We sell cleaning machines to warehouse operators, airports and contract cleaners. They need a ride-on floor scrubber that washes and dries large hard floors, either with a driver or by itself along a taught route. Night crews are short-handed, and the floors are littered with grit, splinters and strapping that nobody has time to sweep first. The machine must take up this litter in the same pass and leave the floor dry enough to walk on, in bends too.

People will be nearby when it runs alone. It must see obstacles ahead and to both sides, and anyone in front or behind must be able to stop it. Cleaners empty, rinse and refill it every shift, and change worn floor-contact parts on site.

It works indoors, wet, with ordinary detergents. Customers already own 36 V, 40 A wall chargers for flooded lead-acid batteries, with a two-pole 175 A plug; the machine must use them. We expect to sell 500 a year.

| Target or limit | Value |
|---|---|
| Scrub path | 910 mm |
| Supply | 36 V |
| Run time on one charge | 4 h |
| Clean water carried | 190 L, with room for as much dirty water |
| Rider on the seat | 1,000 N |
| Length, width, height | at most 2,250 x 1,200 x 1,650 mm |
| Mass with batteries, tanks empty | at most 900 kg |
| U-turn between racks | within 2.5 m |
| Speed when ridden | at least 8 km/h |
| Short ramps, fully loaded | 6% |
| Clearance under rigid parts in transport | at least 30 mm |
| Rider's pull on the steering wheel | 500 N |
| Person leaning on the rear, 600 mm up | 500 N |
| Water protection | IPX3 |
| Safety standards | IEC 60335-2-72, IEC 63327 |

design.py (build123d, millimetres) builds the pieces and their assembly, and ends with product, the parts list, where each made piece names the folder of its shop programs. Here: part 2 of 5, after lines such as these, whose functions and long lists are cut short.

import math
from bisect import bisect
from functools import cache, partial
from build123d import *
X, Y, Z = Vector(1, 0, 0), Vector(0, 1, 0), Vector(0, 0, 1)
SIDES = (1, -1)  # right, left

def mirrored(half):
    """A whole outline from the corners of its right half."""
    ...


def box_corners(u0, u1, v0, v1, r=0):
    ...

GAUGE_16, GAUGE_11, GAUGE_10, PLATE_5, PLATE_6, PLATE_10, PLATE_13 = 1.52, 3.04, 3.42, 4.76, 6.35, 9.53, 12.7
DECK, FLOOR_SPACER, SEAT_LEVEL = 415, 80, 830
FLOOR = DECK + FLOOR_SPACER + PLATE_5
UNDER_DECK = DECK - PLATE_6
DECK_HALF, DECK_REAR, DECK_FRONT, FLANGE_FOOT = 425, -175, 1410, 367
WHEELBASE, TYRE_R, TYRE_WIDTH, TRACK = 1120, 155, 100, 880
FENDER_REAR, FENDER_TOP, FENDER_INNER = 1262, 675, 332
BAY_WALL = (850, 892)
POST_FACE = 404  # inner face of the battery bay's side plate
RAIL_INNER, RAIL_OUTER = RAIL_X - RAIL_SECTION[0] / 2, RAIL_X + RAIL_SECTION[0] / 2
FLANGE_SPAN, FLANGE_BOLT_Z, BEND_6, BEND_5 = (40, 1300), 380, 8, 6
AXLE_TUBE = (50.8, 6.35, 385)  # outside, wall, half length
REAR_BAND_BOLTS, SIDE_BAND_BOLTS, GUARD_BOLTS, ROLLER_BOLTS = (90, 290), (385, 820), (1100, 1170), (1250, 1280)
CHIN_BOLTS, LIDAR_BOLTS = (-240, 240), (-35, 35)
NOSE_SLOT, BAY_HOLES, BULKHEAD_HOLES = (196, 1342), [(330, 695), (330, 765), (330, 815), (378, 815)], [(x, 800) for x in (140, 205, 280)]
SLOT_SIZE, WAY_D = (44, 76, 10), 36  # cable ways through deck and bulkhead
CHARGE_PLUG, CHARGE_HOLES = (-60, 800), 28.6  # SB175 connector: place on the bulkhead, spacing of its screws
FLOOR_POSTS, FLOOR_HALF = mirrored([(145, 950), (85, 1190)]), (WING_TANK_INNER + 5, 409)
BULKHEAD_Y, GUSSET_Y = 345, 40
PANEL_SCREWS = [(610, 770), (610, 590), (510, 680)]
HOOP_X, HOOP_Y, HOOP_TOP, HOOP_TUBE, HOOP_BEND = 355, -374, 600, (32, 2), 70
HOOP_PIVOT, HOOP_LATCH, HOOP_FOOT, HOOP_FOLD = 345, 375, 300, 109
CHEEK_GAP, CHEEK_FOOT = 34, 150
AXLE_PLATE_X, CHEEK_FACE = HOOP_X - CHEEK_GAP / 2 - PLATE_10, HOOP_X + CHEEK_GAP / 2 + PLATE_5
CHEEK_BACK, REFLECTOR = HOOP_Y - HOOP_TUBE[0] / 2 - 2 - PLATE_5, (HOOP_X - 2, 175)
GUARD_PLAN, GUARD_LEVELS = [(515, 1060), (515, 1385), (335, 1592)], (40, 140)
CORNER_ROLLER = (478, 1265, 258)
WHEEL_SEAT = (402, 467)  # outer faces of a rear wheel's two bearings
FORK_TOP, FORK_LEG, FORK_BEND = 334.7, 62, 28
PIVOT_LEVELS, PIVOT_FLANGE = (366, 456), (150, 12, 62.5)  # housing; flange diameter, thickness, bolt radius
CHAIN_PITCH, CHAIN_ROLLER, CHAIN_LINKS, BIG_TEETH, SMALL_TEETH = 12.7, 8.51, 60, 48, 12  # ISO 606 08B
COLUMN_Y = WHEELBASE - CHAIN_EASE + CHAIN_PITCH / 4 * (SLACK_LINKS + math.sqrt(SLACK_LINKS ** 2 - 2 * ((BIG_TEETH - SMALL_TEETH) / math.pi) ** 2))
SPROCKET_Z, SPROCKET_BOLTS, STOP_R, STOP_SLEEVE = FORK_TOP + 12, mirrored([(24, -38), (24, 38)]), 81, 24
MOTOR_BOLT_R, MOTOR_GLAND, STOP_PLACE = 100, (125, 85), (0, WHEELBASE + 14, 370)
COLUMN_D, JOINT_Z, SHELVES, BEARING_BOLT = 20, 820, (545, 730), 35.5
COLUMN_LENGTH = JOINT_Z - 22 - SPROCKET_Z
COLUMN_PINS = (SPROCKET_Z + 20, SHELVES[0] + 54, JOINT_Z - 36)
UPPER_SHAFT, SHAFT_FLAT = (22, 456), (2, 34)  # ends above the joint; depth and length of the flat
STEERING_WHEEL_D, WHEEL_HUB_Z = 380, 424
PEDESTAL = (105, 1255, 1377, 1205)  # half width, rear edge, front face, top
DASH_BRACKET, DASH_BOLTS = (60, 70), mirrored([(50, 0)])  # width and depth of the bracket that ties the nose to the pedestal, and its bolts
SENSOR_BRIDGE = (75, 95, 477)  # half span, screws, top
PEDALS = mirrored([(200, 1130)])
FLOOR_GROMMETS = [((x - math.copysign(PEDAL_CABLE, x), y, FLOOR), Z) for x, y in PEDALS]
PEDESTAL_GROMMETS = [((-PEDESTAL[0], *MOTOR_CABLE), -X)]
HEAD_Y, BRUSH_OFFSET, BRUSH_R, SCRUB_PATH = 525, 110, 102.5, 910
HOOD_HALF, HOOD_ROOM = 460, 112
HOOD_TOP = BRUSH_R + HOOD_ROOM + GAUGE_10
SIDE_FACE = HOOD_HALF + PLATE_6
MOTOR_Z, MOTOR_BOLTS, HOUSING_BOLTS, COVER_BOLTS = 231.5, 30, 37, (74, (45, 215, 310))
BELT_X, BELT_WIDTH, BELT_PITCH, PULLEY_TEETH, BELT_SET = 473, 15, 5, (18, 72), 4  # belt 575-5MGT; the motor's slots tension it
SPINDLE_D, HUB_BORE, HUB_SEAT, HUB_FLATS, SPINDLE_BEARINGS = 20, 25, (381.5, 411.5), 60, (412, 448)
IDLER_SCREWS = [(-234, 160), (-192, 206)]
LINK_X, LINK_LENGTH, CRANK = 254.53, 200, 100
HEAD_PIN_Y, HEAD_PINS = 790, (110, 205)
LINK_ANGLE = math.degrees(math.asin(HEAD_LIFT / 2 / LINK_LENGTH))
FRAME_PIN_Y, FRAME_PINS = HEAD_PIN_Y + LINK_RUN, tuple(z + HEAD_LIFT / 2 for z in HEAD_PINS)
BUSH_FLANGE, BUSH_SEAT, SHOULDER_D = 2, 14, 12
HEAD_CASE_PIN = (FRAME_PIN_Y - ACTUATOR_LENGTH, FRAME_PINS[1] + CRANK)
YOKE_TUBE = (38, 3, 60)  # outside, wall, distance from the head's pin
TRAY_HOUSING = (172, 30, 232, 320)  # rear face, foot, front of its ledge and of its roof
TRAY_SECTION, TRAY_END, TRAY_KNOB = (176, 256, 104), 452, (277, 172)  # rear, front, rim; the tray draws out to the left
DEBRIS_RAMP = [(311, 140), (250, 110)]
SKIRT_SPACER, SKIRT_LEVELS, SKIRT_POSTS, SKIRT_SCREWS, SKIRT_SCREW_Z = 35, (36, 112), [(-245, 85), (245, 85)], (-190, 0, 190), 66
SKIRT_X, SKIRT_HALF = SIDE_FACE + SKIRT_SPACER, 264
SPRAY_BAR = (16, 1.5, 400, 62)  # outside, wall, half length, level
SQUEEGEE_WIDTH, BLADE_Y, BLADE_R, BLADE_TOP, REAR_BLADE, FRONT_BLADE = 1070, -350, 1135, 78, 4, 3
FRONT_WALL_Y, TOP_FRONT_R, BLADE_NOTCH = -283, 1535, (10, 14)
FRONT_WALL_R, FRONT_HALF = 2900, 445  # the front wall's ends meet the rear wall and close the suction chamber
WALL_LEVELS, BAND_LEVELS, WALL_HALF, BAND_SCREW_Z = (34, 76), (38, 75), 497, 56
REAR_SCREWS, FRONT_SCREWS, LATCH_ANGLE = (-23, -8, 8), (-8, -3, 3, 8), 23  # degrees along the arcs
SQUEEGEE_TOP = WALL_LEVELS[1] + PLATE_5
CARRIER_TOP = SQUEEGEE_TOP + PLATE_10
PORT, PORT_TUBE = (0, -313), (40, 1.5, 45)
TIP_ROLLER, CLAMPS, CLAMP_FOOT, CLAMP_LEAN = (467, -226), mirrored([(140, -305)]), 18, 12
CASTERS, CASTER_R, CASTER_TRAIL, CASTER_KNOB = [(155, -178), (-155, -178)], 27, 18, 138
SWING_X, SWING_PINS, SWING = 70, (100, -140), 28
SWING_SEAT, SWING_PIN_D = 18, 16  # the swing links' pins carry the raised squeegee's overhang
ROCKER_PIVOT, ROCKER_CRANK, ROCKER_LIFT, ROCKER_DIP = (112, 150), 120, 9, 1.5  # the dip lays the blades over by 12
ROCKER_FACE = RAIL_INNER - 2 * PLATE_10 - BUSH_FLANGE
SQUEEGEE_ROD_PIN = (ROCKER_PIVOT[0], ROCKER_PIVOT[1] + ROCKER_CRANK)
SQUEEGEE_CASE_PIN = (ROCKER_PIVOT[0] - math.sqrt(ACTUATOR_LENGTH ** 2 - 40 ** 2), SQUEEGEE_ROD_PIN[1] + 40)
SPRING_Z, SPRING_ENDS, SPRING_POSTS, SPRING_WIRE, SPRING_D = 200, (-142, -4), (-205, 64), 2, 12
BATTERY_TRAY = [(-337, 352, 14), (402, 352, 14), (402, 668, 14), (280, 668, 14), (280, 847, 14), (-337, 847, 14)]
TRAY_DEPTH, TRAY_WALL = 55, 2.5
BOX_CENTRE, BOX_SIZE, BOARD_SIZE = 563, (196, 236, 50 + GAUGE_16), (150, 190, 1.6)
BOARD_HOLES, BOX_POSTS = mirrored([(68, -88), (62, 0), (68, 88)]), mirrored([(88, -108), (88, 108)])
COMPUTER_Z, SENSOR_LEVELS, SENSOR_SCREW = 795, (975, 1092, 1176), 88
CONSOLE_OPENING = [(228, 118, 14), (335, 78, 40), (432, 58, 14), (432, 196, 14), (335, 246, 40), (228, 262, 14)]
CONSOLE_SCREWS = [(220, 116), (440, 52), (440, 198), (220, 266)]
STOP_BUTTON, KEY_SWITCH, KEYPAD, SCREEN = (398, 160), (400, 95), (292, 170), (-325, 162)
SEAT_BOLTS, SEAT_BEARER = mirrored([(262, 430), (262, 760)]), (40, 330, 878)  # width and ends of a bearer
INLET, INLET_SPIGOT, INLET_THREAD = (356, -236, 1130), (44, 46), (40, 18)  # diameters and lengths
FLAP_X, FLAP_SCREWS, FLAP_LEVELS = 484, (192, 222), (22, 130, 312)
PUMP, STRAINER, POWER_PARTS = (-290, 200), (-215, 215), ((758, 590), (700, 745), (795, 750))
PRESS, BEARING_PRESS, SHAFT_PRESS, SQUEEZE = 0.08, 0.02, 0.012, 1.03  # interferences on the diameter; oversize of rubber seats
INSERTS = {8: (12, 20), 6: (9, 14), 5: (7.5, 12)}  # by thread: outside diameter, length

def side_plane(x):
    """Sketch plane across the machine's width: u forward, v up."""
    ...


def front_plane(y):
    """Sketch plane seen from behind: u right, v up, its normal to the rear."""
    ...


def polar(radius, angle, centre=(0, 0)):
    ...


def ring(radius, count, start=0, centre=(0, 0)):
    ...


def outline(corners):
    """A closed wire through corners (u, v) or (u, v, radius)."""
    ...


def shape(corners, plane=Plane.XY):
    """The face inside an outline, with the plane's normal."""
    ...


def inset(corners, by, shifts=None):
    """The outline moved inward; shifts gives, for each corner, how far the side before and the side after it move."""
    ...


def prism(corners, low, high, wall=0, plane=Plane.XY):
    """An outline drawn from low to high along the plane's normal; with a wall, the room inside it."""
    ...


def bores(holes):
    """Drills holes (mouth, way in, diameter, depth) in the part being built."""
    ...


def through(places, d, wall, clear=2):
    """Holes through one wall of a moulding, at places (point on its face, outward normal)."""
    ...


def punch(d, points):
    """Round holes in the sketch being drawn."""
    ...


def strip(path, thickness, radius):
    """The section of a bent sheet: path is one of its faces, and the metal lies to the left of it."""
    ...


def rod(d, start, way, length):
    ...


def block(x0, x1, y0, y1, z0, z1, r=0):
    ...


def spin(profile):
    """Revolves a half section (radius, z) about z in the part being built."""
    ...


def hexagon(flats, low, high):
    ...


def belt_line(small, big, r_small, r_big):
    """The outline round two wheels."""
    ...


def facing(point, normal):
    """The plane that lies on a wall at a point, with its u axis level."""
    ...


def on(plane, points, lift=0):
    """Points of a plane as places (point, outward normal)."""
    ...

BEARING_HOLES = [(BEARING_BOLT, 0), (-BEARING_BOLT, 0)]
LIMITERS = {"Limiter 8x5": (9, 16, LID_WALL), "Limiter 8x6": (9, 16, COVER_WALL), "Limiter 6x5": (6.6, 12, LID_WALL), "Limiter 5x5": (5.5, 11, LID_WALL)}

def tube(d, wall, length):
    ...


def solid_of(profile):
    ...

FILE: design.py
def make_axle_plate():
    with BuildPart() as plate:
        with BuildSketch(side_plane(0)):
            add(shape([(-125, UNDER_DECK), (-125, 184, 14), (-262, 184, 20), (HOOP_Y + 18, 392, 10), (CHEEK_BACK, 392, 10), (CHEEK_BACK, CHEEK_FOOT, 4), (-100, CHEEK_FOOT, 20),
                       (-45, 112, 30), (45, 112, 30), (120, 260, 40), (120, UNDER_DECK)]))
            punch(AXLE_TUBE[0] + 0.3, [(0, TYRE_R)])
            punch(10, [(HOOP_Y, HOOP_PIVOT)])
            punch(8.4, [(HOOP_Y, HOOP_LATCH)])
        extrude(amount=PLATE_10)
    return plate.part


def guard_cheek(side):
    """The outer cheek and back of a rear guard bracket."""
    back, inner, outer, root = CHEEK_BACK, HOOP_X - CHEEK_GAP / 2, CHEEK_FACE, CHEEK_BACK + BEND_5 + PLATE_5 + 2
    with BuildPart() as cheek:
        extrude(shape(strip([(inner, back), (outer, back), (outer, root)], PLATE_5, BEND_5), Plane.XY.offset(CHEEK_FOOT)), 320 - CHEEK_FOOT)
        with BuildSketch(side_plane(outer - PLATE_5)):
            add(shape([(root, CHEEK_FOOT), (-275, CHEEK_FOOT, 20), (-262, 215, 30), (HOOP_Y + 18, 392, 10), (root, 392, 6)]))
        extrude(amount=PLATE_5)
        bores([((outer, HOOP_Y, HOOP_PIVOT), -X, 12.5, PLATE_5), ((outer, HOOP_Y, HOOP_LATCH), -X, 8.4, PLATE_5), ((REFLECTOR[0], back, REFLECTOR[1]), Y, 5, PLATE_5)])
        if side < 0:
            mirror(about=Plane.YZ, mode=Mode.REPLACE)
    return cheek.part


def make_right_guard_cheek():
    return guard_cheek(1)


def make_left_guard_cheek():
    return guard_cheek(-1)


def make_gusset():
    with BuildPart() as gusset:
        extrude(shape([(RAIL_OUTER, UNDER_DECK - 9), (RAIL_OUTER, UNDER_DECK - 90), (AXLE_PLATE_X, 225), (AXLE_PLATE_X, UNDER_DECK), (RAIL_OUTER + 9, UNDER_DECK)], Plane.XZ), PLATE_6 / 2, both=True)
    return gusset.part


def make_head_hanger():
    with BuildPart() as hanger:
        with BuildSketch(side_plane(0)):
            add(shape([(885, UNDER_DECK), (FRAME_PIN_Y - 28, 285, 30), (FRAME_PIN_Y - 28, FRAME_PINS[0] - 26, 20), (FRAME_PIN_Y + 26, FRAME_PINS[0] - 26, 20), (1040, UNDER_DECK)]))
            punch(10, [(FRAME_PIN_Y, z) for z in FRAME_PINS])
        extrude(amount=PLATE_10)
    return hanger.part


def lug(pin):
    """A plate under the deck with a tapped hole for an actuator's eye."""
    y, z = pin
    with BuildPart() as plate:
        with BuildSketch(side_plane(0)):
            add(shape([(y - 28, UNDER_DECK), (y - 17, z - 17, 15), (y + 17, z - 17, 15), (y + 28, UNDER_DECK)]))
            punch(10, [pin])
        extrude(amount=PLATE_10)
    return plate.part


def make_head_actuator_lug():
    return lug(HEAD_CASE_PIN)


def make_squeegee_actuator_lug():
    return lug(SQUEEGEE_CASE_PIN)


def make_rocker_hanger():
    y, z = ROCKER_PIVOT
    with BuildPart() as hanger:
        with BuildSketch(side_plane(0)):
            add(shape([(y - 70, 385, 5), (y - 70, 310, 20), (y - 22, z - 22, 18), (y + 24, z - 22, 18), (y + 36, 385, 5)]))
            punch(10, [ROCKER_PIVOT])
        extrude(amount=PLATE_10)
    return hanger.part


def make_steering_stop():
    with BuildPart() as stop:
        extrude(shape([(76, 0, 2), (RAIL_INNER, 0), (RAIL_INNER, 50), (76, 22, 4)]), PLATE_10 / 2, both=True)
    return stop.part


CHARGE_SCREWS = [(CHARGE_PLUG[0], CHARGE_PLUG[1] + side * CHARGE_HOLES / 2) for side in SIDES]


def make_bulkhead():
    with BuildPart() as wall:
        with BuildSketch(front_plane(BULKHEAD_Y + PLATE_5)):
            add(shape([(-335, DECK), (POST_FACE - 10, DECK), (POST_FACE - 10, SEAT_LEVEL, 10), (-335, SEAT_LEVEL, 10)]))
            with Locations(*[(x, 625) for x in (-205, 30, 265)]):
                RectangleRounded(180, 290, 30, mode=Mode.SUBTRACT)
            punch(WAY_D, BULKHEAD_HOLES)
            punch(6, CHARGE_SCREWS)
        extrude(amount=PLATE_5)
    return wall.part


POWER_HOLES = [[(POWER_PARTS[0][0] + u, POWER_PARTS[0][1] + v) for u, v in ((-62, -82), (62, 82))], [(POWER_PARTS[1][0], POWER_PARTS[1][1] + v) for v in (-42, 42)],
               [(POWER_PARTS[2][0], POWER_PARTS[2][1] + v) for v in (-52, 52)]]


def make_bay_plate():
    with BuildPart() as plate:
        with BuildSketch(side_plane(POST_FACE)):
            add(shape([(475, DECK), (846, DECK), (846, SEAT_LEVEL - 4, 10), (475, SEAT_LEVEL - 4, 10)]))
            punch(8, PANEL_SCREWS)
            punch(6, [point for points in POWER_HOLES for point in points])
        extrude(amount=PLATE_6)
    return plate.part


WEB = Plane(origin=(0, PEDESTAL[2], 0), x_dir=-X, z_dir=Y)  # the pedestal's front face


def box_points(points):
    return [(u, BOX_CENTRE + v) for u, v in points]


COMPUTER_HOLES = [(u * 80, COMPUTER_Z + v * 88) for u in SIDES for v in SIDES]
SENSOR_HOLES = [(u * (SENSOR_SCREW - 4), z) for z in SENSOR_LEVELS for u in SIDES]


def make_pedestal():
    half, rear, front, top = PEDESTAL
    with BuildPart() as pedestal:
        extrude(shape(strip([(half, rear), (half, front), (-half, front), (-half, rear)], PLATE_6, BEND_6), Plane.XY.offset(DECK)), top - DECK)
        for d, points in ((4, box_points(BOARD_HOLES + BOX_POSTS)), (6, COMPUTER_HOLES + SENSOR_HOLES)):
            bores(through(on(WEB, points), d, PLATE_6, 1))
        bores(through(PEDESTAL_GROMMETS, 24, PLATE_6))
    return pedestal.part


def make_shelf():
    half, rear, front = PEDESTAL[0] - PLATE_6, PEDESTAL[1] + 5 - COLUMN_Y, PEDESTAL[2] - PLATE_6 - COLUMN_Y
    with BuildPart() as shelf:
        with BuildSketch():
            add(shape(mirrored([(half, rear), (half, front - 26), (half - 26, front)])))
            punch(26, [(0, 0)])
            punch(8, BEARING_HOLES)
        extrude(amount=-PLATE_6)
    return shelf.part


def make_dash_bracket():
    """A bridge between the pedestal's legs, under the dash; the column goes in through its middle hole."""
    half, (width, depth) = PEDESTAL[0] - PLATE_6, DASH_BRACKET
    with BuildPart() as bracket:
        extrude(shape(strip([(half, -depth), (half, 0), (-half, 0), (-half, -depth)], PLATE_6, BEND_6), Plane.XZ), width / 2, both=True)
        bores([((0, 0, 0), -Z, 26, PLATE_6)] + [((u, v, 0), -Z, 8, PLATE_6) for u, v in DASH_BOLTS])
    return bracket.part


# ---------------------------------------------------------------- guards and floor

def make_guard_hoop():
    d, wall = HOOP_TUBE
    height = HOOP_TOP - HOOP_PIVOT
    with BuildPart() as hoop:
        with BuildLine() as path:
            FilletPolyline((HOOP_X, 0, HOOP_FOOT - HOOP_PIVOT), (HOOP_X, 0, height), (-HOOP_X, 0, height), (-HOOP_X, 0, HOOP_FOOT - HOOP_PIVOT), radius=HOOP_BEND)
        with BuildSketch(Plane(origin=(HOOP_X, 0, HOOP_FOOT - HOOP_PIVOT))):
            Circle(d / 2)
            Circle(d / 2 - wall, mode=Mode.SUBTRACT)
        sweep(path=path.line)
        bores(HOOP_HOLES)
    return hoop.part


HOOP_HOLES = [((side * (HOOP_X + 17), 0, z), X * -side, d, 34) for side in SIDES for z, d in ((0, 12.2), (HOOP_LATCH - HOOP_PIVOT, 8.4))]


def make_front_guard_skirt():
    with BuildPart() as skirt:
        extrude(shape(strip(mirrored(GUARD_PLAN), PLATE_5, BEND_5), Plane.XY.offset(GUARD_LEVELS[0])), GUARD_LEVELS[1] - GUARD_LEVELS[0])
    return skirt.part


def make_front_guard_top():
    outer = [(x - 2, y - 2 * (k > 0), 8) for k, (x, y) in enumerate(GUARD_PLAN)]
    with BuildPart() as top:
        extrude(shape(mirrored([(290, 1530, 30), (392, 1390, 30), (392, GUARD_PLAN[0][1], 8)] + outer), Plane.XY.offset(GUARD_LEVELS[1])), PLATE_5)
    return top.part


def make_guard_hanger():
    foot, middle = GUARD_LEVELS[1] + PLATE_5, sum(GUARD_BOLTS) / 2
    with BuildPart() as hanger:
        with BuildSketch(side_plane(0)):
            add(shape([(middle - 65, foot), (middle + 85, foot), (middle + 55, 397, 8), (middle - 55, 397, 8)]))
            punch(9, [(y, FLANGE_BOLT_Z) for y in GUARD_BOLTS])
            with Locations((middle, 225)):
                RectangleRounded(64, 100, 10, mode=Mode.SUBTRACT)
        extrude(amount=PLATE_6)
    return hanger.part


def make_roller_bracket():
    x, _, foot = CORNER_ROLLER
    back = DECK_HALF - 2 * PLATE_6
    with BuildPart() as bracket:
        extrude(shape(strip([(back, 397), (back, foot), (x + 16, foot)], PLATE_6, BEND_6), Plane.XZ), 30, both=True)
        bores([((back, y - CORNER_ROLLER[1], FLANGE_BOLT_Z), X, 9, PLATE_6) for y in ROLLER_BOLTS] + [((x, 0, foot), Z, 10, PLATE_6)])
    return bracket.part


LIDAR_Y, LIDAR_TOP = 1478, 196
LIDAR_SCREWS = [(-24, LIDAR_Y), (24, LIDAR_Y)]


def make_lidar_bracket():
    back = DECK_FRONT - PLATE_6 - PLATE_5
    with BuildPart() as bracket:
        extrude(shape(strip([(back, 397), (back, LIDAR_TOP), (LIDAR_Y + 40, LIDAR_TOP)], PLATE_5, BEND_5), side_plane(0)), 52, both=True)
        bores([((x, back, FLANGE_BOLT_Z), Y, 9, PLATE_5) for x in LIDAR_BOLTS] + [((x, y, LIDAR_TOP), Z, 6.6, PLATE_5) for x, y in LIDAR_SCREWS])
    return bracket.part


def pedal_holes():
    return [(x, y + v) for x, y in PEDALS for v in (-100, 92)]


def make_floor():
    left, right = FLOOR_HALF
    rear, front = BAY_WALL[1] + 2, FENDER_REAR - 6
    with BuildPart() as floor:
        extrude(shape(strip([(right, DECK), (right, FLOOR), (left, FLOOR), (left, DECK)], PLATE_5, BEND_5), front_plane(front)), front - rear)
        extrude(shape([(-215, front), (-118, 1208, 20), (118, 1208, 20), (215, front)], Plane.XY.offset(FLOOR)), -PLATE_5, mode=Mode.SUBTRACT)
        bores([((x, y, FLOOR), -Z, 9, PLATE_5) for x, y in FLOOR_POSTS] + [((x, y, FLOOR), -Z, 6, PLATE_5) for x, y in pedal_holes()] + through(FLOOR_GROMMETS, 24, PLATE_5))
    return floor.part


def make_seat_bearer():  # carries the rider to the seat base's end walls
    width, rear, front = SEAT_BEARER
    with BuildPart() as bearer:
        with BuildSketch():
            add(shape(box_corners(-width / 2, width / 2, rear, front, 12)))
            punch(9, [(0, y) for _, y in SEAT_BOLTS[:2]])
        extrude(amount=PLATE_10)
    return bearer.part


def make_flap_bracket():
    top, half = FLAP_LEVELS[2], (FLAP_SCREWS[1] - FLAP_SCREWS[0]) / 2
    with BuildPart() as bracket:
        extrude(shape(strip([(FLAP_X, FLAP_LEVELS[1] - 30), (FLAP_X, top), (FLAP_X - 42, top)], PLATE_5, BEND_5), Plane.XZ), half + 11, both=True)
        bores([((FLAP_X - 28, v, top), -Z, 5.5, PLATE_5) for v in (-half, half)] + [((FLAP_X, v, FLAP_LEVELS[1] - 15), -X, 5, PLATE_5) for v in (-half, half)])
    return bracket.part


def make_wheel_flap():
    half = (FLAP_SCREWS[1] - FLAP_SCREWS[0]) / 2
    with BuildPart() as flap:
        with BuildSketch(side_plane(FLAP_X)):
            add(shape(box_corners(-half - 13, half + 13, *FLAP_LEVELS[:2], 4)))
            punch(5.5, [(v, FLAP_LEVELS[1] - 15) for v in (-half, half)])
        extrude(amount=4)
    return flap.part


# ---------------------------------------------------------------- steering

def make_fork():
    outer, root = FORK_LEG + PLATE_13, FORK_TOP - PLATE_13 - FORK_BEND - 6
    with BuildPart() as fork:
        extrude(shape(strip([(outer, root), (outer, FORK_TOP), (0, FORK_TOP)], PLATE_13, FORK_BEND), Plane.XZ), 85, both=True)
        extrude(shape([(0, -85), (0, 85), (-66, 55, 20), (-66, -55, 20)], Plane.XY.offset(FORK_TOP)), -PLATE_13)
        with BuildSketch(side_plane(FORK_LEG)):
            add(shape(mirrored([(122, TYRE_R - 122, 110), (122, 225, 60), (85, root)])))
            punch(172, [(0, TYRE_R)])
            punch(11, ring(MOTOR_BOLT_R, 6, 0, (0, TYRE_R)))
        extrude(amount=PLATE_13)
        bores([((0, 0, FORK_TOP), -Z, 40, PLATE_13)] + [((x, y, FORK_TOP), -Z, 8, PLATE_13) for x, y in SPROCKET_BOLTS])
    return fork.part


PIVOT_FOOT, PIVOT_END, PIVOT_HOLE = FORK_TOP - PLATE_13 + 3, PIVOT_LEVELS[1] - 0.5, (25, 32)
PIVOT_PROFILE = [(18.9, PIVOT_FOOT), (19.9, PIVOT_FOOT + 1), (19.9, FORK_TOP), (24.9, FORK_TOP), (24.9, PIVOT_LEVELS[0]), (20, PIVOT_LEVELS[0]), (20, PIVOT_END - 1), (19, PIVOT_END)]


def make_pivot_shaft():
    with BuildPart() as shaft:
        spin(solid_of(PIVOT_PROFILE))
        bores([((0, 0, PIVOT_END), -Z, d, depth) for d, depth in zip((12, 10.2), PIVOT_HOLE)])
    return shaft.part


def bearing_bore(bearing, low, high, shoulder, lead_in):
    """Two bearing seats back to back, with a shoulder between them."""
    seat, width = (bearing[1] - BEARING_PRESS) / 2, bearing[2]
    half = [(seat + lead_in, 0), (seat, lead_in), (seat, width), (seat - shoulder, width)]
    return [(r, low + z) for r, z in half] + [(r, high - z) for r, z in half[::-1]]


PIVOT_BEARING = (40, 80, 18)  # 6208
PIVOT_HOUSING_BORE = bearing_bore(PIVOT_BEARING, *PIVOT_LEVELS, 4, 1)
PIVOT_HOUSING_OUTSIDE = [(49, PIVOT_LEVELS[0]), (50, PIVOT_LEVELS[0] + 1), (50, UNDER_DECK - PIVOT_FLANGE[1]), (PIVOT_FLANGE[0] / 2, UNDER_DECK - PIVOT_FLANGE[1]), (PIVOT_FLANGE[0] / 2, UNDER_DECK),
                         (50, UNDER_DECK), (50, PIVOT_LEVELS[1] - 1), (49, PIVOT_LEVELS[1])]
PIVOT_HOUSING_HOLES = [((x, y, UNDER_DECK), -Z, 10, PIVOT_FLANGE[1]) for x, y in ring(PIVOT_FLANGE[2], 4, 45)]


def make_pivot_housing():
    with BuildPart() as housing:
        spin(PIVOT_HOUSING_OUTSIDE + PIVOT_HOUSING_BORE[::-1])
        bores(PIVOT_HOUSING_HOLES)
    return housing.part


def pitch_radius(teeth):
    return CHAIN_PITCH / 2 / math.sin(math.pi / teeth)


def sprocket_outline(teeth):
    """Roller seats with straight flanks and a land at each tip."""
    pitch, seat, flank, edges = pitch_radius(teeth), CHAIN_ROLLER / 2 + 0.05, 32, []
    left = Vector(polar(seat, 180 + 90 - flank, (pitch, 0)))
    tip = left + Vector(polar(4.6, -flank))
    flip = lambda p: Vector(p.X, -p.Y)
    for k in range(teeth):
        a, b, c, d, e, f = (p.rotate(Axis.Z, 360 * (k + n) / teeth - 90) for p, n in ((tip, 0), (left, 0), (Vector(pitch - seat, 0), 0), (flip(left), 0), (flip(tip), 0), (tip, 1)))
        edges += [Edge.make_line(a, b), Edge.make_three_point_arc(b, c, d), Edge.make_line(d, e), Edge.make_line(e, f)]
    return Face(Wire(edges))


def make_steering_sprocket():
    with BuildPart() as sprocket:
        with BuildSketch():
            add(sprocket_outline(BIG_TEETH))
            punch(50.1, [(0, 0)])
            punch(9, SPROCKET_BOLTS)
            punch(10.5, [(0, -STOP_R)])
        extrude(amount=PLATE_6)
    return sprocket.part


COLUMN_HOLES = [((0, -COLUMN_D / 2, z - SPROCKET_Z), Y, 6, COLUMN_D) for z in COLUMN_PINS]
UPPER_SHAFT_HOLES = [((-COLUMN_D / 2, 0, WHEEL_HUB_Z + 16), X, 6, COLUMN_D)]


def make_column():
    with BuildPart() as column:
        Cylinder(COLUMN_D / 2, COLUMN_LENGTH, align=(Align.CENTER, Align.CENTER, Align.MIN))
        bores(COLUMN_HOLES)
    return column.part


def make_upper_shaft():
    (low, high), (depth, length) = UPPER_SHAFT, SHAFT_FLAT
    with BuildPart() as shaft:
        with BuildSketch(Plane.XY.offset(low)):
            Circle(COLUMN_D / 2)
        extrude(amount=high - low)
        add(block(COLUMN_D / 2 - depth, COLUMN_D, -COLUMN_D, COLUMN_D, low, low + length), mode=Mode.SUBTRACT)
        bores(UPPER_SHAFT_HOLES)
    return shaft.part


def make_sensor_bridge():
    span, screws, top = SENSOR_BRIDGE
    with BuildPart() as bridge:
        extrude(shape(strip([(-screws - 12, DECK), (-span, DECK), (-span, top - GAUGE_11), (span, top - GAUGE_11), (span, DECK), (screws + 12, DECK)], GAUGE_11, 4), Plane.XZ), 20, both=True)
        bores([((side * screws, 0, DECK), Z, 6.6, GAUGE_11) for side in SIDES] + [((side * 20, 0, top), -Z, 4, GAUGE_11) for side in SIDES] + [((0, 0, top), -Z, 20, GAUGE_11)])
    return bridge.part


# ---------------------------------------------------------------- scrub head
# Drawn about the head's middle; the left end is the right one turned half round.

BRUSH_CENTRE, IDLER_CENTRE, MOTOR_CENTRE = (BRUSH_OFFSET, BRUSH_R), (-BRUSH_OFFSET, BRUSH_R), (0, MOTOR_Z)
COVER_HOLES = [polar(COVER_BOLTS[0], angle, BRUSH_CENTRE) for angle in COVER_BOLTS[1]]
HOOD_FRONT, HOOD_CROWN = BRUSH_OFFSET + HOOD_ROOM, 46


def make_hood():
    roof, drop = BRUSH_R + HOOD_ROOM, HOOD_ROOM - HOOD_CROWN
    valley = BRUSH_OFFSET - HOOD_CROWN
    path = [(-225, roof), (-valley, roof), (0, roof - valley), (valley, roof), (HOOD_FRONT - drop, roof), (HOOD_FRONT, roof - drop), (HOOD_FRONT, 45)]
    with BuildPart() as hood:
        extrude(shape(strip(path, GAUGE_10, 5), side_plane(0)), HOOD_HALF, both=True)
    return hood.part


def make_head_end():
    notch = BRUSH_R + 3.5
    with BuildPart() as end:
        with BuildSketch(side_plane(HOOD_HALF)):
            add(shape([(-263, 45, 8), (-BRUSH_OFFSET - notch, 45, 4), (-BRUSH_OFFSET - notch, BRUSH_R + notch, notch), (notch - BRUSH_OFFSET, BRUSH_R + notch, notch), (notch - BRUSH_OFFSET, 20, 4),
                       (215, 20, 10), (263, 45, 10), (263, 228, 12), (72, 228, 20), (40, MOTOR_Z + 54, 40), (-40, MOTOR_Z + 54, 40), (-72, 228, 20), (-263, 228, 12)]))
            for d, points in ((36.3, [MOTOR_CENTRE]), (6.6, ring(MOTOR_BOLTS, 4, 45, MOTOR_CENTRE))):
                with Locations(*points):
                    SlotCenterToCenter(BELT_SET, d, rotation=90, mode=Mode.SUBTRACT)
            punch(36.3, [BRUSH_CENTRE])
            punch(6.6, ring(HOUSING_BOLTS, 4, 45, BRUSH_CENTRE))
            punch(5, COVER_HOLES)
            punch(8, IDLER_SCREWS + SKIRT_POSTS + [(HEAD_Y - TRAY_KNOB[0], TRAY_KNOB[1])])
        extrude(amount=PLATE_6)
    return end.part


def make_idler_plate():
    with BuildPart() as plate:
        with BuildSketch(side_plane(SIDE_FACE)):
            add(shape([(-226, 46, 8), (-2, 46, 8), (-2, 110, 20), (-72, 226, 12), (-252, 226, 12), (-252, 135, 12), (-226, 110, 12)]))
            punch(36.3, [IDLER_CENTRE])
            punch(6.6, ring(HOUSING_BOLTS, 4, 45, IDLER_CENTRE))
            punch(9, IDLER_SCREWS)
        extrude(amount=PLATE_6)
    return plate.part


SPINDLE_BEARING = (20, 42, 12)  # 6004
SPINDLE_HOUSING_BORE = bearing_bore(SPINDLE_BEARING, SPINDLE_BEARINGS[0], HOOD_HALF, 3, 0.5)
SPINDLE_HOUSING_OUTSIDE = [(26.5, SPINDLE_BEARINGS[0]), (27, SPINDLE_BEARINGS[0] + 0.5), (27, HOOD_HALF - 8), (45, HOOD_HALF - 8), (45, HOOD_HALF)]
SPINDLE_HOUSING_HOLES = [((x, y, HOOD_HALF), -Z, 6, 8) for x, y in ring(HOUSING_BOLTS, 4, 45)]
DRIVE_SPINDLE_END, IDLER_SPINDLE_END, SPINDLE_SEAT = BELT_X + BELT_WIDTH, HOOD_HALF + 2, (SPINDLE_D + SHAFT_PRESS) / 2


def make_spindle_housing():
    with BuildPart() as housing:
        spin(SPINDLE_HOUSING_OUTSIDE + SPINDLE_HOUSING_BORE[::-1])
        bores(SPINDLE_HOUSING_HOLES)
    return housing.part


def spindle_profile(end):
    r, seat, low, shoulder = SPINDLE_SEAT, HUB_BORE / 2 - 0.02, HUB_SEAT[0], SPINDLE_BEARINGS[0]
    return [(seat - 1, low), (seat, low + 1), (seat, shoulder), (r, shoulder), (r, end - 1), (r - 1, end)]


HUB_PIN, PULLEY_PIN = sum(HUB_SEAT) / 2, BELT_X + BELT_WIDTH / 2
IDLER_SPINDLE_HOLES = [((0, HUB_BORE / 2, HUB_PIN), -Y, 6, HUB_BORE)]
DRIVE_SPINDLE_HOLES = IDLER_SPINDLE_HOLES + [((0, SPINDLE_D / 2 + 0.5, PULLEY_PIN), -Y, 6, SPINDLE_D + 1)]


def spindle(end, holes):
    with BuildPart() as shaft:
        spin(solid_of(spindle_profile(end)))
        bores(holes)
    return shaft.part


def make_drive_spindle():
    return spindle(DRIVE_SPINDLE_END, DRIVE_SPINDLE_HOLES)


def make_idler_spindle():
    return spindle(IDLER_SPINDLE_END, IDLER_SPINDLE_HOLES)


HUB_HOLES = [((0, 0, HUB_SEAT[1]), -Z, HUB_BORE, HUB_SEAT[1] - HUB_SEAT[0]), *[((0, side * HUB_FLATS / 2, HUB_PIN), Y * -side, 6, 20) for side in SIDES]]


def make_brush_hub():
    with BuildPart() as hub:
        add(hexagon(HUB_FLATS, *HUB_SEAT))
        bores(HUB_HOLES)
    return hub.part


def make_head_ear():
    skirt, slope = HEAD_Y + HOOD_FRONT + GAUGE_10, HEAD_Y + BRUSH_OFFSET + BRUSH_R + HOOD_ROOM + HOOD_CROWN + GAUGE_10 * math.sqrt(2)
    with BuildPart() as ear:
        with BuildSketch(side_plane(0)):
            add(shape([(skirt, 85), (HEAD_PIN_Y + 22, 85, 18), (HEAD_PIN_Y + 22, 227, 18), (700, 227, 6), (700, slope - 700), (skirt, slope - skirt)]))
            punch(10, [(HEAD_PIN_Y, z) for z in HEAD_PINS])
        extrude(amount=PLATE_10)
    return ear.part


SPRAY_HOLES = [((0, -SPRAY_BAR[0] / 2, z), Y, 3, 4) for z in range(40, 2 * SPRAY_BAR[2], 90)]


def make_spray_bar():
    d, wall, half, _ = SPRAY_BAR
    with BuildPart() as bar:
        with BuildSketch():
            Circle(d / 2)
            Circle(d / 2 - wall, mode=Mode.SUBTRACT)
        extrude(amount=2 * half)
        bores(SPRAY_HOLES)
    return bar.part


def link(length, width, crank=0, seat=BUSH_SEAT):
    """A flat link from its first pin along u, bushed at both pins; a crank stands on the second."""
    with BuildPart() as bar:
        with BuildSketch():
            with Locations((length / 2, 0)):
                SlotCenterToCenter(length, width)
            if crank:
                tip = polar(crank, 90 - LINK_ANGLE, (length, 0))
                add(Face(belt_line(tip, (length, 0), 16, width / 2 - 0.5)))
                punch(10, [tip])
            punch(seat, [(0, 0), (length, 0)])
        extrude(amount=PLATE_10)
    return bar.part


def make_head_link():
    return link(LINK_LENGTH, 44)


def make_head_crank():
    return link(LINK_LENGTH, 44, CRANK)


def make_yoke_tube():
    return tube(YOKE_TUBE[0], YOKE_TUBE[1], 2 * (LINK_X + BUSH_FLANGE))


def draft_loft(outline_at, height):
    """A drafted solid between an outline at its rim and the same at its full height."""
    return Solid.make_loft([Plane.XY.offset(z) * outline_at(z) for z in height], ruled=True)


SHELL_WALL, COVER_DEPTH, DRAFT = 2.5, 28, math.tan(math.radians(2))


def belt_cover_body(wall=0):
    body = draft_loft(lambda z: belt_line(MOTOR_CENTRE, BRUSH_CENTRE, 41 - wall - z * DRAFT, 66 - wall - z * DRAFT), (0, COVER_DEPTH - wall))
    body = body.fillet(5 - wall, body.faces().sort_by(Axis.Z)[-1].edges())
    return body if wall else (body + Solid.extrude(Face(belt_line(MOTOR_CENTRE, BRUSH_CENTRE, 49, 82)), Z * SHELL_WALL)).solid()


def make_belt_cover():
    outside, room = belt_cover_body(), belt_cover_body(SHELL_WALL)
    with BuildPart() as cover:
        add(outside)
        add(room, mode=Mode.SUBTRACT)
        bores([((u, v, 0), Z, 5.5, SHELL_WALL) for u, v in COVER_HOLES])
    return cover.part


TRAY_FOOT, TRAY_ROOF = TRAY_HOUSING[1] + GAUGE_16, HOOD_TOP + GAUGE_16


def make_tray_housing():
    rear, foot, ledge, roof = TRAY_HOUSING
    with BuildPart() as housing:
        extrude(shape(strip([(roof, TRAY_ROOF), (rear, TRAY_ROOF), (rear, foot), (ledge, foot)], GAUGE_16, 2), side_plane(0)), HOOD_HALF, both=True)
    return housing.part


RAMP_WAY = Vector(0, *DEBRIS_RAMP[1]) - Vector(0, *DEBRIS_RAMP[0])


def make_debris_ramp():
    with BuildPart() as ramp:
        extrude(shape(box_corners(-HOOD_HALF, HOOD_HALF, 0, RAMP_WAY.length)), GAUGE_11)
    return ramp.part


def make_debris_tray():
    rear, front, rim = TRAY_SECTION
    with BuildPart() as tray:
        extrude(shape(strip([(rear, rim), (rear, TRAY_FOOT), (front, TRAY_FOOT), (front, rim)], GAUGE_16, 2), side_plane(-SIDE_FACE)), SIDE_FACE + TRAY_END)
        bores([((x, front - 14, TRAY_FOOT), Z, 7, GAUGE_16) for x in range(-300, 301, 100)])
    return tray.part


def make_debris_tray_end():
    (rear, front, rim), guide, top = TRAY_SECTION, DEBRIS_RAMP[1][0] - 3, HOOD_TOP - 10
    with BuildPart() as end:
        extrude(shape([(rear, TRAY_FOOT, 3.5), (front, TRAY_FOOT, 3.5), (front, rim), (guide, rim), (guide, top, 6), (rear, top, 6)], side_plane(TRAY_END)), GAUGE_16)
    return end.part


def make_debris_tray_door():
    (rear, foot, *_), front, (tab, level) = TRAY_HOUSING, TRAY_SECTION[1] + 2, TRAY_KNOB
    with BuildPart() as door:
        with BuildSketch(side_plane(-SIDE_FACE)):
            add(shape([(rear, foot, 5), (front, foot, 5), (front, level - 42, 5), (tab + 23, level - 42, 10), (tab + 23, TRAY_ROOF, 10), (rear, TRAY_ROOF, 5)]))
            punch(9, [TRAY_KNOB])
        extrude(amount=-GAUGE_16)
    return door.part


def make_skirt_carrier():
    with BuildPart() as carrier:
        with BuildSketch(side_plane(SKIRT_X)):
            add(shape(box_corners(4 - SKIRT_HALF, SKIRT_HALF - 4, *SKIRT_LEVELS, 8)))
            punch(9, SKIRT_POSTS)
            punch(5, [(v, SKIRT_SCREW_Z) for v in SKIRT_SCREWS])
        extrude(amount=PLATE_5)
    return carrier.part


def make_side_blade():
    with BuildPart() as blade:
        with BuildSketch(side_plane(SKIRT_X + PLATE_5)):
            add(shape(box_corners(-SKIRT_HALF, SKIRT_HALF, 0.5, SKIRT_LEVELS[1] + 4, 4)))
            punch(17, SKIRT_POSTS)
            punch(5.5, [(v, SKIRT_SCREW_Z) for v in SKIRT_SCREWS])
        extrude(amount=REAR_BLADE)
    return blade.part


def make_skirt_band():
    with BuildPart() as band:
        with BuildSketch(side_plane(SKIRT_X + PLATE_5 + REAR_BLADE)):
            add(shape(box_corners(8 - SKIRT_HALF, SKIRT_HALF - 8, SKIRT_SCREW_Z - 18, SKIRT_SCREW_Z + 10, 4)))
            punch(5.5, [(v, SKIRT_SCREW_Z) for v in SKIRT_SCREWS])
        extrude(amount=GAUGE_16)
    return band.part


# ---------------------------------------------------------------- rear squeegee

REAR_CENTRE, FRONT_CENTRE = BLADE_Y + BLADE_R, FRONT_WALL_Y + FRONT_WALL_R
REAR_WALL_R = BLADE_R - REAR_BLADE  # outer face


def on_arc(centre, radius, angle, z):
    """A place on an arc that bows to the rear; the normal points away from its centre."""
    out = Vector(math.sin(math.radians(angle)), -math.cos(math.radians(angle)))
    return Vector(0, centre, z) + out * radius, out


def bow(centre, outer, thickness, half_width, levels, d, angles, notches=()):
    """A strip rolled to an arc, with holes on its screw line and notches in its foot."""
    half = math.degrees(math.asin(half_width / outer))
    with BuildPart() as piece:
        with BuildSketch(Plane(origin=(0, centre, 0), x_dir=on_arc(0, 1, -half, 0)[1], z_dir=on_arc(0, 1, -half - 90, 0)[1])):
            add(shape(box_corners(outer - thickness, outer, *levels)))
        revolve(axis=Axis((0, centre, 0), Z), revolution_arc=2 * half)
        bores(through([on_arc(centre, outer, angle, BAND_SCREW_Z) for angle in angles], d, thickness))
        for angle in notches:
            extrude(shape(box_corners(-BLADE_NOTCH[0] / 2, BLADE_NOTCH[0] / 2, -2, BLADE_NOTCH[1]), facing(*on_arc(centre, outer + 2, angle, levels[0]))), -thickness - 4, mode=Mode.SUBTRACT)
    return piece.part


REAR_HOLES, FRONT_BLADE_R = (*REAR_SCREWS, LATCH_ANGLE), FRONT_WALL_R - PLATE_5
BOWS = {"Rear wall": (REAR_CENTRE, REAR_WALL_R, PLATE_5, WALL_HALF, WALL_LEVELS, 5, REAR_HOLES),
        "Rear blade": (REAR_CENTRE, BLADE_R, REAR_BLADE, SQUEEGEE_WIDTH / 2, (0.5, BLADE_TOP), 5.5, REAR_HOLES),
        "Rear band": (REAR_CENTRE, BLADE_R + GAUGE_16, GAUGE_16, WALL_HALF + 2, BAND_LEVELS, 5.5, REAR_HOLES),
        "Front wall": (FRONT_CENTRE, FRONT_WALL_R, PLATE_5, FRONT_HALF, WALL_LEVELS, 5, FRONT_SCREWS),
        "Front blade": (FRONT_CENTRE, FRONT_BLADE_R, FRONT_BLADE, FRONT_HALF + 4, (0.5, BAND_LEVELS[1]), 5.5, FRONT_SCREWS, range(-8, 9, 2)),
        "Front band": (FRONT_CENTRE, FRONT_BLADE_R - FRONT_BLADE, GAUGE_16, FRONT_HALF - 8, BAND_LEVELS, 5.5, FRONT_SCREWS)}


def make_rear_wall():
    return bow(*BOWS["Rear wall"])


def make_rear_blade():
    return bow(*BOWS["Rear blade"])


def make_rear_band():
    return bow(*BOWS["Rear band"])


def make_front_wall():
    return bow(*BOWS["Front wall"])


def make_front_blade():
    return bow(*BOWS["Front blade"])

def make_front_band():
    return bow(*BOWS["Front band"])


def make_squeegee_top():
    half = WALL_HALF + 3
    end = lambda centre, radius: centre - math.sqrt(radius ** 2 - half ** 2)
    rear, front = end(REAR_CENTRE, REAR_WALL_R), end(FRONT_WALL_Y + PLATE_5 + TOP_FRONT_R, TOP_FRONT_R)
    with BuildPart() as top:
        with BuildSketch(Plane.XY.offset(WALL_LEVELS[1])):
            with BuildLine():
                ThreePointArc((-half, rear), (0, REAR_CENTRE - REAR_WALL_R), (half, rear))
                Line((half, rear), (half, front))
                ThreePointArc((half, front), (0, FRONT_WALL_Y + PLATE_5), (-half, front))
                Line((-half, front), (-half, rear))
            make_face()
            punch(PORT_TUBE[0] - 2 * PORT_TUBE[1], [PORT])
            punch(9, CLAMPS)
            punch(10, mirrored([TIP_ROLLER]))
        extrude(amount=PLATE_5)
    return top.part


def make_suction_port():
    return tube(*PORT_TUBE)


def make_carrier():
    x, y = CLAMPS[0]
    slot = [(x - 5, -329, 3), (x - 5, y + 5, 4.5), (x + 5, y + 5, 4.5), (x + 5, -328, 3)]  # the squeegee slides off to the rear when its clamps are eased
    with BuildPart() as carrier:
        with BuildSketch(Plane.XY.offset(SQUEEGEE_TOP)):
            add(shape(mirrored([(34, -272, 24), (34, -334, 6), *slot, (185, -326, 16), (192, -150, 24), (100, -116, 20)])))
            punch(12, CASTERS)
            punch(12, mirrored([(SWING_X, SWING_PINS[1])]))
        extrude(amount=PLATE_10)
    return carrier.part


def make_swing_link():
    return link(SWING_PINS[0] - SWING_PINS[1], 44, seat=SWING_SEAT)


def make_rocker_base():
    with BuildPart() as base:
        with BuildSketch(Plane.XY.offset(SQUEEGEE_TOP)):
            add(shape(box_corners(-ROCKER_FACE, ROCKER_FACE, 56, 136)))
            punch(12, mirrored([(SWING_X, SWING_PINS[0])]))
        extrude(amount=PLATE_10)
    return base.part


def rocker_ear(top):
    y, z = ROCKER_PIVOT
    with BuildPart() as ear:
        with BuildSketch(side_plane(0)):
            add(shape([(92, SQUEEGEE_TOP - 8, 3), (140, SQUEEGEE_TOP - 8, 3), (y + 18, top + 18, 16), (y - 18, top + 18, 16)]))
            punch(BUSH_SEAT, [ROCKER_PIVOT])
            if top > z:
                punch(10, [SQUEEGEE_ROD_PIN])
        extrude(amount=PLATE_10)
    return ear.part


def make_rocker_ear():
    return rocker_ear(ROCKER_PIVOT[1])


def make_rocker_crank():
    return rocker_ear(SQUEEGEE_ROD_PIN[1])


def make_spring_post():
    with BuildPart() as post:
        with BuildSketch(Plane.XZ):
            add(shape(mirrored([(24, CARRIER_TOP), (13, SPRING_Z + 14, 11)])))
            punch(8, [(0, SPRING_Z)])
        extrude(amount=PLATE_6 / 2, both=True)
    return post.part


# A clamp lever is a wing handle on an eye bolt: turning it draws its flat feet onto the carrier.
# It lies on its open front: u across, v up from its pin, z to the rear.
LEVER_PIN_Z, LEVER_WALL = 10, 3
LEVER_HOLE = ((-24, 0, LEVER_PIN_Z), X, 8, 48)


def lever_body(wall=0):
    lean = math.radians(CLAMP_LEAN)
    foot = lambda z: (z - LEVER_PIN_Z) * math.tan(lean) - CLAMP_FOOT / math.cos(lean)
    plan = mirrored([(6, 34, 5), (6, -30, 0), (22, -30, 0), (22, 20, 40), (12, 72, 40), (15, 100, 9)])
    back = [(foot(-20), -20, 0), (foot(30), 30, 9), (20, 30, 30), (72, 15, 14), (90, 36, 5), (110, 36, 0), (110, -20, 0)]
    side = prism(back, -40, 40, wall, Plane.YZ)
    return (draft_loft(lambda z: outline(inset(plan, wall + z * DRAFT / 2)), (0, 40)) & side).solid()


def make_clamp_lever():
    outside, room = lever_body(), lever_body(LEVER_WALL)
    with BuildPart() as lever:
        add(outside)
        add(room, mode=Mode.SUBTRACT)
        bores([LEVER_HOLE])
    return lever.part


# ---------------------------------------------------------------- tray, basket, control box and console

def battery_tray_body(wall=0, rim=TRAY_DEPTH):
    body = draft_loft(lambda z: outline(inset(BATTERY_TRAY, wall + (TRAY_DEPTH - z) * 1.5 * DRAFT)), (wall, rim))
    return body.fillet(6 - wall, body.faces().sort_by(Axis.Z)[0].edges())


def make_battery_tray():
    outside, room = battery_tray_body(), battery_tray_body(TRAY_WALL)
    with BuildPart() as tray:
        add(outside)
        add(room, mode=Mode.SUBTRACT)
    return tray.part


# The basket lies on its rim: z runs down into the tank.
BASKET, BASKET_INLET = (160, 108, 150), (38, 40)
BASKET_WALL = Plane(origin=(BASKET_INLET[0], BASKET[1] / 2 - BASKET_INLET[1] * DRAFT, BASKET_INLET[1]), x_dir=X, z_dir=(0, 1, DRAFT))
BASKET_HOLE = through(on(BASKET_WALL, [(0, 0)]), INLET_THREAD[0] + 1, SHELL_WALL)[0]
BASKET_DRAINS = [((x, y, BASKET[2]), -Z, 7, SHELL_WALL) for x in range(-48, 49, 16) for y in (-24, -8, 8, 24)]


def basket_body(wall=0):
    length, width, depth = BASKET
    body = draft_loft(lambda z: outline(inset(box_corners(-length / 2, length / 2, -width / 2, width / 2, 16), wall + z * DRAFT)), (0, depth - wall))
    return body.fillet(8 - wall, body.faces().sort_by(Axis.Z)[-1].edges())


def make_debris_basket():
    outside, room = basket_body(), basket_body(SHELL_WALL)
    with BuildPart() as basket:
        add(outside)
        add(room, mode=Mode.SUBTRACT)
        bores(BASKET_DRAINS + [BASKET_HOLE])
    return basket.part


GROMMET_ROW, GROMMET_Z = (-75, -25, 25, 75), 24
BOX_GROMMETS = [(Vector(side * BOX_SIZE[0] / 2, v, GROMMET_Z), X * side) for side in SIDES for v in GROMMET_ROW]


def make_control_box():
    width, height, depth = BOX_SIZE
    bend = 2 + GAUGE_16
    with BuildPart() as box:
        for half, other, plane in ((width / 2, height / 2, Plane.XZ), (height / 2, width / 2, Plane.YZ)):
            extrude(shape(strip([(-half, depth), (-half, 0), (half, 0), (half, depth)], GAUGE_16, 2), plane), other - bend - 1, both=True)
        bores([((u, v, 0), Z, 4.5, GAUGE_16) for u, v in BOARD_HOLES + BOX_POSTS])
        bores(through(BOX_GROMMETS, 24, GAUGE_16))
    return box.part


def make_control_box_lid():
    with BuildPart() as lid:
        with BuildSketch():
            RectangleRounded(*BOX_SIZE[:2], 4)
            punch(4.5, BOX_POSTS)
        extrude(amount=GAUGE_16)
    return lid.part


def make_scrub_controller():
    with BuildPart() as board:
        with BuildSketch():
            Rectangle(*BOARD_SIZE[:2])
            punch(4.3, BOARD_HOLES)
        extrude(amount=BOARD_SIZE[2])
    return board.part


def console_panel(side):
    with BuildPart() as panel:
        with BuildSketch():
            add(shape([(side * u, v, r) for u, v, r in inset(CONSOLE_OPENING, -17)]))
            punch(5.5, [(side * u, v) for u, v in CONSOLE_SCREWS])
            punch(22.5, [STOP_BUTTON, KEY_SWITCH, KEYPAD] if side > 0 else [SCREEN])
        extrude(amount=GAUGE_16)
    return panel.part


def make_right_console_panel():
    return console_panel(1)


def make_left_console_panel():
    return console_panel(-1)


# ---------------------------------------------------------------- bought parts, drawn to their outside sizes

def built(*solids, less=()):
    """A bought part from plain solids, less its holes and pockets."""
    with BuildPart() as part:
        add(list(solids))
        if less:
            add(list(less), mode=Mode.SUBTRACT)
    return part.part


def disc(d, low, high, at=(0, 0)):
    return rod(d, (*at, low), Z, high - low)


def turned(profile):
    return Solid.revolve(shape(profile, Plane.XZ), 360, Axis.Z)


def make_hex_bolt(d, length):
    flats, head = {8: (13, 5.3), 10: (16, 6.4), 12: (18, 7.5)}[d]
    return built(disc(d, -length, 0), hexagon(flats, 0, head))


def make_nut(d, height):
    return built(hexagon({8: 13, 10: 16, 12: 18}[d], 0, height), less=[disc(d, 0, height)])


def make_cap_screw(d, length):
    head, key = {6: (10, 5), 8: (13, 6), 10: (16, 8)}[d]
    return built(disc(d, -length, 0), disc(head, 0, d), less=[hexagon(key, d * 0.45, d)])


def make_button_screw(d, length):
    head, high, key = {4: (7.6, 2.2, 2.5), 5: (9.5, 2.75, 3), 6: (10.5, 3.3, 4), 8: (14, 4.4, 5)}[d]
    return built(turned([(0, -length), (d / 2, -length), (d / 2, 0), (head / 2, 0), (head / 2, high * 0.2), (head * 0.4, high * 0.65), (key * 0.62, high), (0, high)]), less=[hexagon(key, high * 0.4, high)])


def make_star_knob(stud):
    star = [(*polar(34 if k % 3 < 2 else 13, 72 * (k // 3) + (-15, 15, 36)[k % 3]), 6 if k % 3 < 2 else 5) for k in range(15)]
    grip = draft_loft(lambda z: outline(inset(star, z * DRAFT)), (0, 18))
    return built(grip.fillet(4, grip.faces().sort_by(Axis.Z)[-1].edges()), disc(8, -stud, 0))


def make_set_screw(d, length):
    return built(disc(d, -length, 0), less=[hexagon(d / 2, -d / 2, 0)])


SHOULDER_SCREWS = {12: (10, 16, 18, 9, 6), 16: (12, 18, 24, 11, 8)}  # ISO 7379, by shoulder: thread and its length, head and its height, key


def make_shoulder_screw(length, d=SHOULDER_D):
    """The origin is where the shoulder bears."""
    size, stud, head, high, key = SHOULDER_SCREWS[d]
    return built(disc(size, -stud, 0), disc(d - 0.05, 0, length), disc(head, length, length + high), less=[hexagon(key, length + 4, length + high)])


def make_ring(bore, outside, width):
    return built(disc(outside, 0, width), less=[disc(bore, 0, width)])


def make_bearing_rings(bore, outside, width):
    split = bore + (outside - bore) * 0.32
    return make_ring(bore, split, width), make_ring(split + 0.1, outside, width)


def make_bush(flanged, d=SHOULDER_D, seat=BUSH_SEAT):
    return built(disc(seat + PRESS, BUSH_FLANGE, BUSH_FLANGE + PLATE_10), *[disc(seat + 8, 0, BUSH_FLANGE)] * flanged, less=[disc(d + 0.03, 0, 12)])


def make_insert(d):
    outside, length = INSERTS[d]
    return built(disc(outside + PRESS, -length, 0), less=[disc(d, 2 - length, 0)])


def make_limiter(name):
    bore, outside, length = LIMITERS[name]
    return built(disc(outside + PRESS, -length, 0), less=[disc(bore, -length, 0)])


def make_spacer(d, flats, length, stud):
    """A hexagon spacer, stud at its foot and tapped at its top."""
    return built(hexagon(flats, 0, length), disc(d, -stud, 0), less=[disc(d, length - min(2.5 * d, length - 2), length)])


def make_pin(d, length):
    """A spring pin, at the size to which its hole closes it."""
    return built(disc(d, -length / 2, length / 2))


def make_magnet():
    return built(disc(10, 0, 3))


def make_panel_nut():
    return built(hexagon(28, 0, 4), less=[disc(22, 0, 4)])


def make_grommet(d, wall):
    return built(disc(d + 6, 0, 2), disc(d * SQUEEZE, -7, 0), less=[disc(d - 2 * wall, -7, 2)])


def make_slot_grommet():
    width, length, r = SLOT_SIZE
    lip = lambda by, low, high: prism(inset(box_corners(-width / 2, width / 2, -length / 2, length / 2, r), by), low, high)
    return built(lip(-3, 0, 2), lip(-0.4, -PLATE_6, 0), less=[lip(2, -PLATE_6, 2)])


def make_hole_plug():
    return built(disc(14 * SQUEEZE, -6.5, -1.2))


def make_tyre(bore, grooves):
    half, tread = TYRE_WIDTH / 2, []
    for z in grooves:
        tread += [(TYRE_R, z - 2.5), (TYRE_R - 4, z - 1.5), (TYRE_R - 4, z + 1.5), (TYRE_R, z + 2.5)]
    return built(turned([(bore, -half), (TYRE_R, -half, 12), *tread, (TYRE_R, half, 12), (bore, half)]))


RIM_R, WHEEL_BEARING = 120, (25, 52, 15)  # 6205


def make_rear_wheel():
    inner, outer, seat, width = WHEEL_SEAT[0] - TRACK / 2, WHEEL_SEAT[1] - TRACK / 2, (WHEEL_BEARING[1] - BEARING_PRESS) / 2, WHEEL_BEARING[2]
    return built(turned([(seat, inner), (38, inner), (42, -6), (108, -6), (112, -48), (RIM_R, -48), (RIM_R, 48), (112, 48), (104, 22, 8), (46, 22, 6), (38, 42), (seat, 42),
                         (seat, outer - width), (seat - 3, outer - width), (seat - 3, inner + width), (seat, inner + width)]))


def make_hub_cap():
    return built(turned([(24, 36), (26, 36), (26, 42), (31, 42), (31, 47, 4), (0, 47), (0, 45), (24, 45)]))


def make_drive_wheel():
    return built(turned([(0, -46), (60, -46), (70, -36), (110, -36), (112, -48), (RIM_R, -48), (RIM_R, 48), (75.05, 48), (75.05, -22), (0, -22)]))


def make_drive_motor():
    flange = FORK_LEG - 10
    case = turned([(0, -21.9), (75, -21.9), (75, 48.1), (80, 48.1), (80, flange), (114, flange), (114, FORK_LEG), (85, FORK_LEG), (85, 188, 8), (60, 188), (60, 214, 6), (0, 214)])
    gland = lambda d: rod(d, (0, MOTOR_GLAND[1], MOTOR_GLAND[0]), -Y, 10)
    return built(case, less=[gland(30) - gland(20), *[disc(10, flange, FORK_LEG, p) for p in ring(MOTOR_BOLT_R, 6)]])


def make_small_sprocket():
    return built(Solid.extrude(sprocket_outline(SMALL_TEETH), Z * PLATE_6), disc(32, PLATE_6, 30), less=[disc(COLUMN_D, 0, 30), rod(6, (0, -20, 20), Y, 40)])


def make_chain():
    reach = COLUMN_Y - WHEELBASE
    big = [polar(pitch_radius(BIG_TEETH), -90 + 360 * k / BIG_TEETH) for k in range(16)]
    small = [polar(pitch_radius(SMALL_TEETH), 90 - 360 * k / SMALL_TEETH, (0, reach)) for k in (2, 1, 0)]
    free = CHAIN_LINKS // 2 - len(big) - len(small) + 2
    half = big + [tuple(Vector(big[-1]) + (Vector(small[0]) - Vector(big[-1])) * (k / free))[:2] for k in range(1, free)] + small
    pins = half + [(-x, y) for x, y in half[-2:0:-1]]
    with BuildPart() as chain:
        with BuildSketch() as plates:
            add(Face(belt_line((0, reach), (0, 0), pitch_radius(SMALL_TEETH) + 4.4, pitch_radius(BIG_TEETH) + 4.4)))
            add(Face(belt_line((0, reach), (0, 0), pitch_radius(SMALL_TEETH) - 4.4, pitch_radius(BIG_TEETH) - 4.4)), mode=Mode.SUBTRACT)
            with Locations(*pins):
                Circle(5.9)
        extrude(plates.sketch.moved(Pos(0, 0, -0.7)), -3)
        extrude(plates.sketch.moved(Pos(0, 0, PLATE_6 + 0.7)), 3)
        add([disc(CHAIN_ROLLER, -0.7, PLATE_6 + 0.7, p) for p in pins])
    return chain.part


BEARING_FOOT = 9.65


COLLAR_SCREW_Z = 25.5  # the set screw that locks a flange bearing's ring to its shaft


def make_flange_bearing():
    foot = prism([(54, 0, 9), (0, 30, 24), (-54, 0, 9), (0, -30, 24)], 0, BEARING_FOOT)
    housing = built(foot, disc(52, 0, 21), less=[disc(29.1, 0, 21)] + [disc(9, 0, BEARING_FOOT, p) for p in BEARING_HOLES])
    return housing, built(disc(29, 1, 29.5), less=[disc(COLUMN_D, 0, 29.5), rod(5, (0, 0, COLLAR_SCREW_Z), -Y, 15)])


GEARBOX_HEIGHT = 50 - PLATE_6


def make_steering_motor():
    case = built(block(-48, 48, -32, 72, 0, GEARBOX_HEIGHT, 12), disc(52, GEARBOX_HEIGHT, 150, (0, 46)), disc(40, 150, 166, (0, 46)),
                 less=[disc(32.1, 0, GEARBOX_HEIGHT)] + [disc(9, 0, GEARBOX_HEIGHT, p) for p in BEARING_HOLES])
    return case, built(disc(32, 1, 64), less=[disc(COLUMN_D, 0, 64), rod(6, (0, -20, 54), Y, 40)])


def joint_yoke(bore):
    ears = [prism([(-9, -22, 0), (9, -22, 0), (9, 9, 8.9), (-9, 9, 8.9)], low, low + 6, plane=Plane.YZ) for low in (-22, 16)]
    return built(disc(46, -30, -21), disc(34, -52, -30), *ears, less=[rod(8, (-23, 0, 0), X, 46), *bore])


def make_universal_joint():
    flat = disc(COLUMN_D + 0.05, -52, -22) - block(-20, 20, COLUMN_D / 2 - SHAFT_FLAT[0] + 0.03, 20, -60, 0)
    cross = built(block(-7, 7, -7, 7, -6, 6), *[rod(d, way * -reach, way, 2 * reach) for way in (X, Y) for d, reach in ((7.95, 22), (11, 15.95))])
    return joint_yoke([disc(COLUMN_D, -52, -22), rod(6, (0, -20, COLUMN_PINS[2] - JOINT_Z), Y, 40)]), cross, joint_yoke([flat])


def make_steering_wheel():
    rim, dish = STEERING_WHEEL_D / 2 - 16, 80
    spokes = [prism([(15, 24, 0), (rim, dish - 9, 0), (rim, dish + 5, 0), (15, 46, 0)], -17, 17, plane=Plane.XZ).rotate(Axis.Z, angle) for angle in (-90, 30, 150)]
    return built(Solid.make_torus(rim, 16, Plane.XY.offset(dish)), turned([(0, 0), (22, 0), (22, 26), (42, 44), (42, 62, 8), (0, 62)]), *spokes, less=[disc(COLUMN_D, 0, 32), rod(6, (-25, 0, 16), X, 50)])


def make_angle_sensor():
    return built(disc(26, 0, 14), block(-26, 26, -7, 7, 0, 3, 6), less=[disc(4.5, 0, 3, (side * 20, 0)) for side in SIDES])


PEDAL_PIVOT, PEDAL_REST, PEDAL_TRAVEL = (-70, 22), 26, 14


def make_pedal():
    y, z = PEDAL_PIVOT
    pin = rod(8, (-45, y, z), X, 90)
    tilt = lambda solid, angle: solid.rotate(Axis((0, y, z), X), angle)
    ears = [block(side * 38, side * 45, y - 14, y + 14, 0, z + 10) for side in SIDES]
    plate = block(-37.5, 37.5, y - 20, y + 155, z - 6, z + 6, 8)
    rest = block(-20, 20, y + 60, y + 110, 0, 60) - tilt(block(-40, 40, y - 40, y + 200, z - 6, 200), PEDAL_REST - PEDAL_TRAVEL)
    heel = block(-20, 20, y - 18, y - 9, 0, 30) - tilt(block(-40, 40, y - 40, y + 200, z - 6, 200), PEDAL_REST)
    base = built(block(-45, 45, -112, 104, 0, 4, 8), *ears, pin, rest, heel, less=[disc(6.6, 0, 4, (0, v)) for v in (-100, 92)])
    return base, built(tilt(plate, PEDAL_REST), *[tilt(block(-32, 32, y + v, y + v + 8, z + 6, z + 8), PEDAL_REST) for v in range(20, 145, 16)], rod(16, (-37.5, y, z), X, 75), less=[rod(8.1, (-45, y, z), X, 90)])
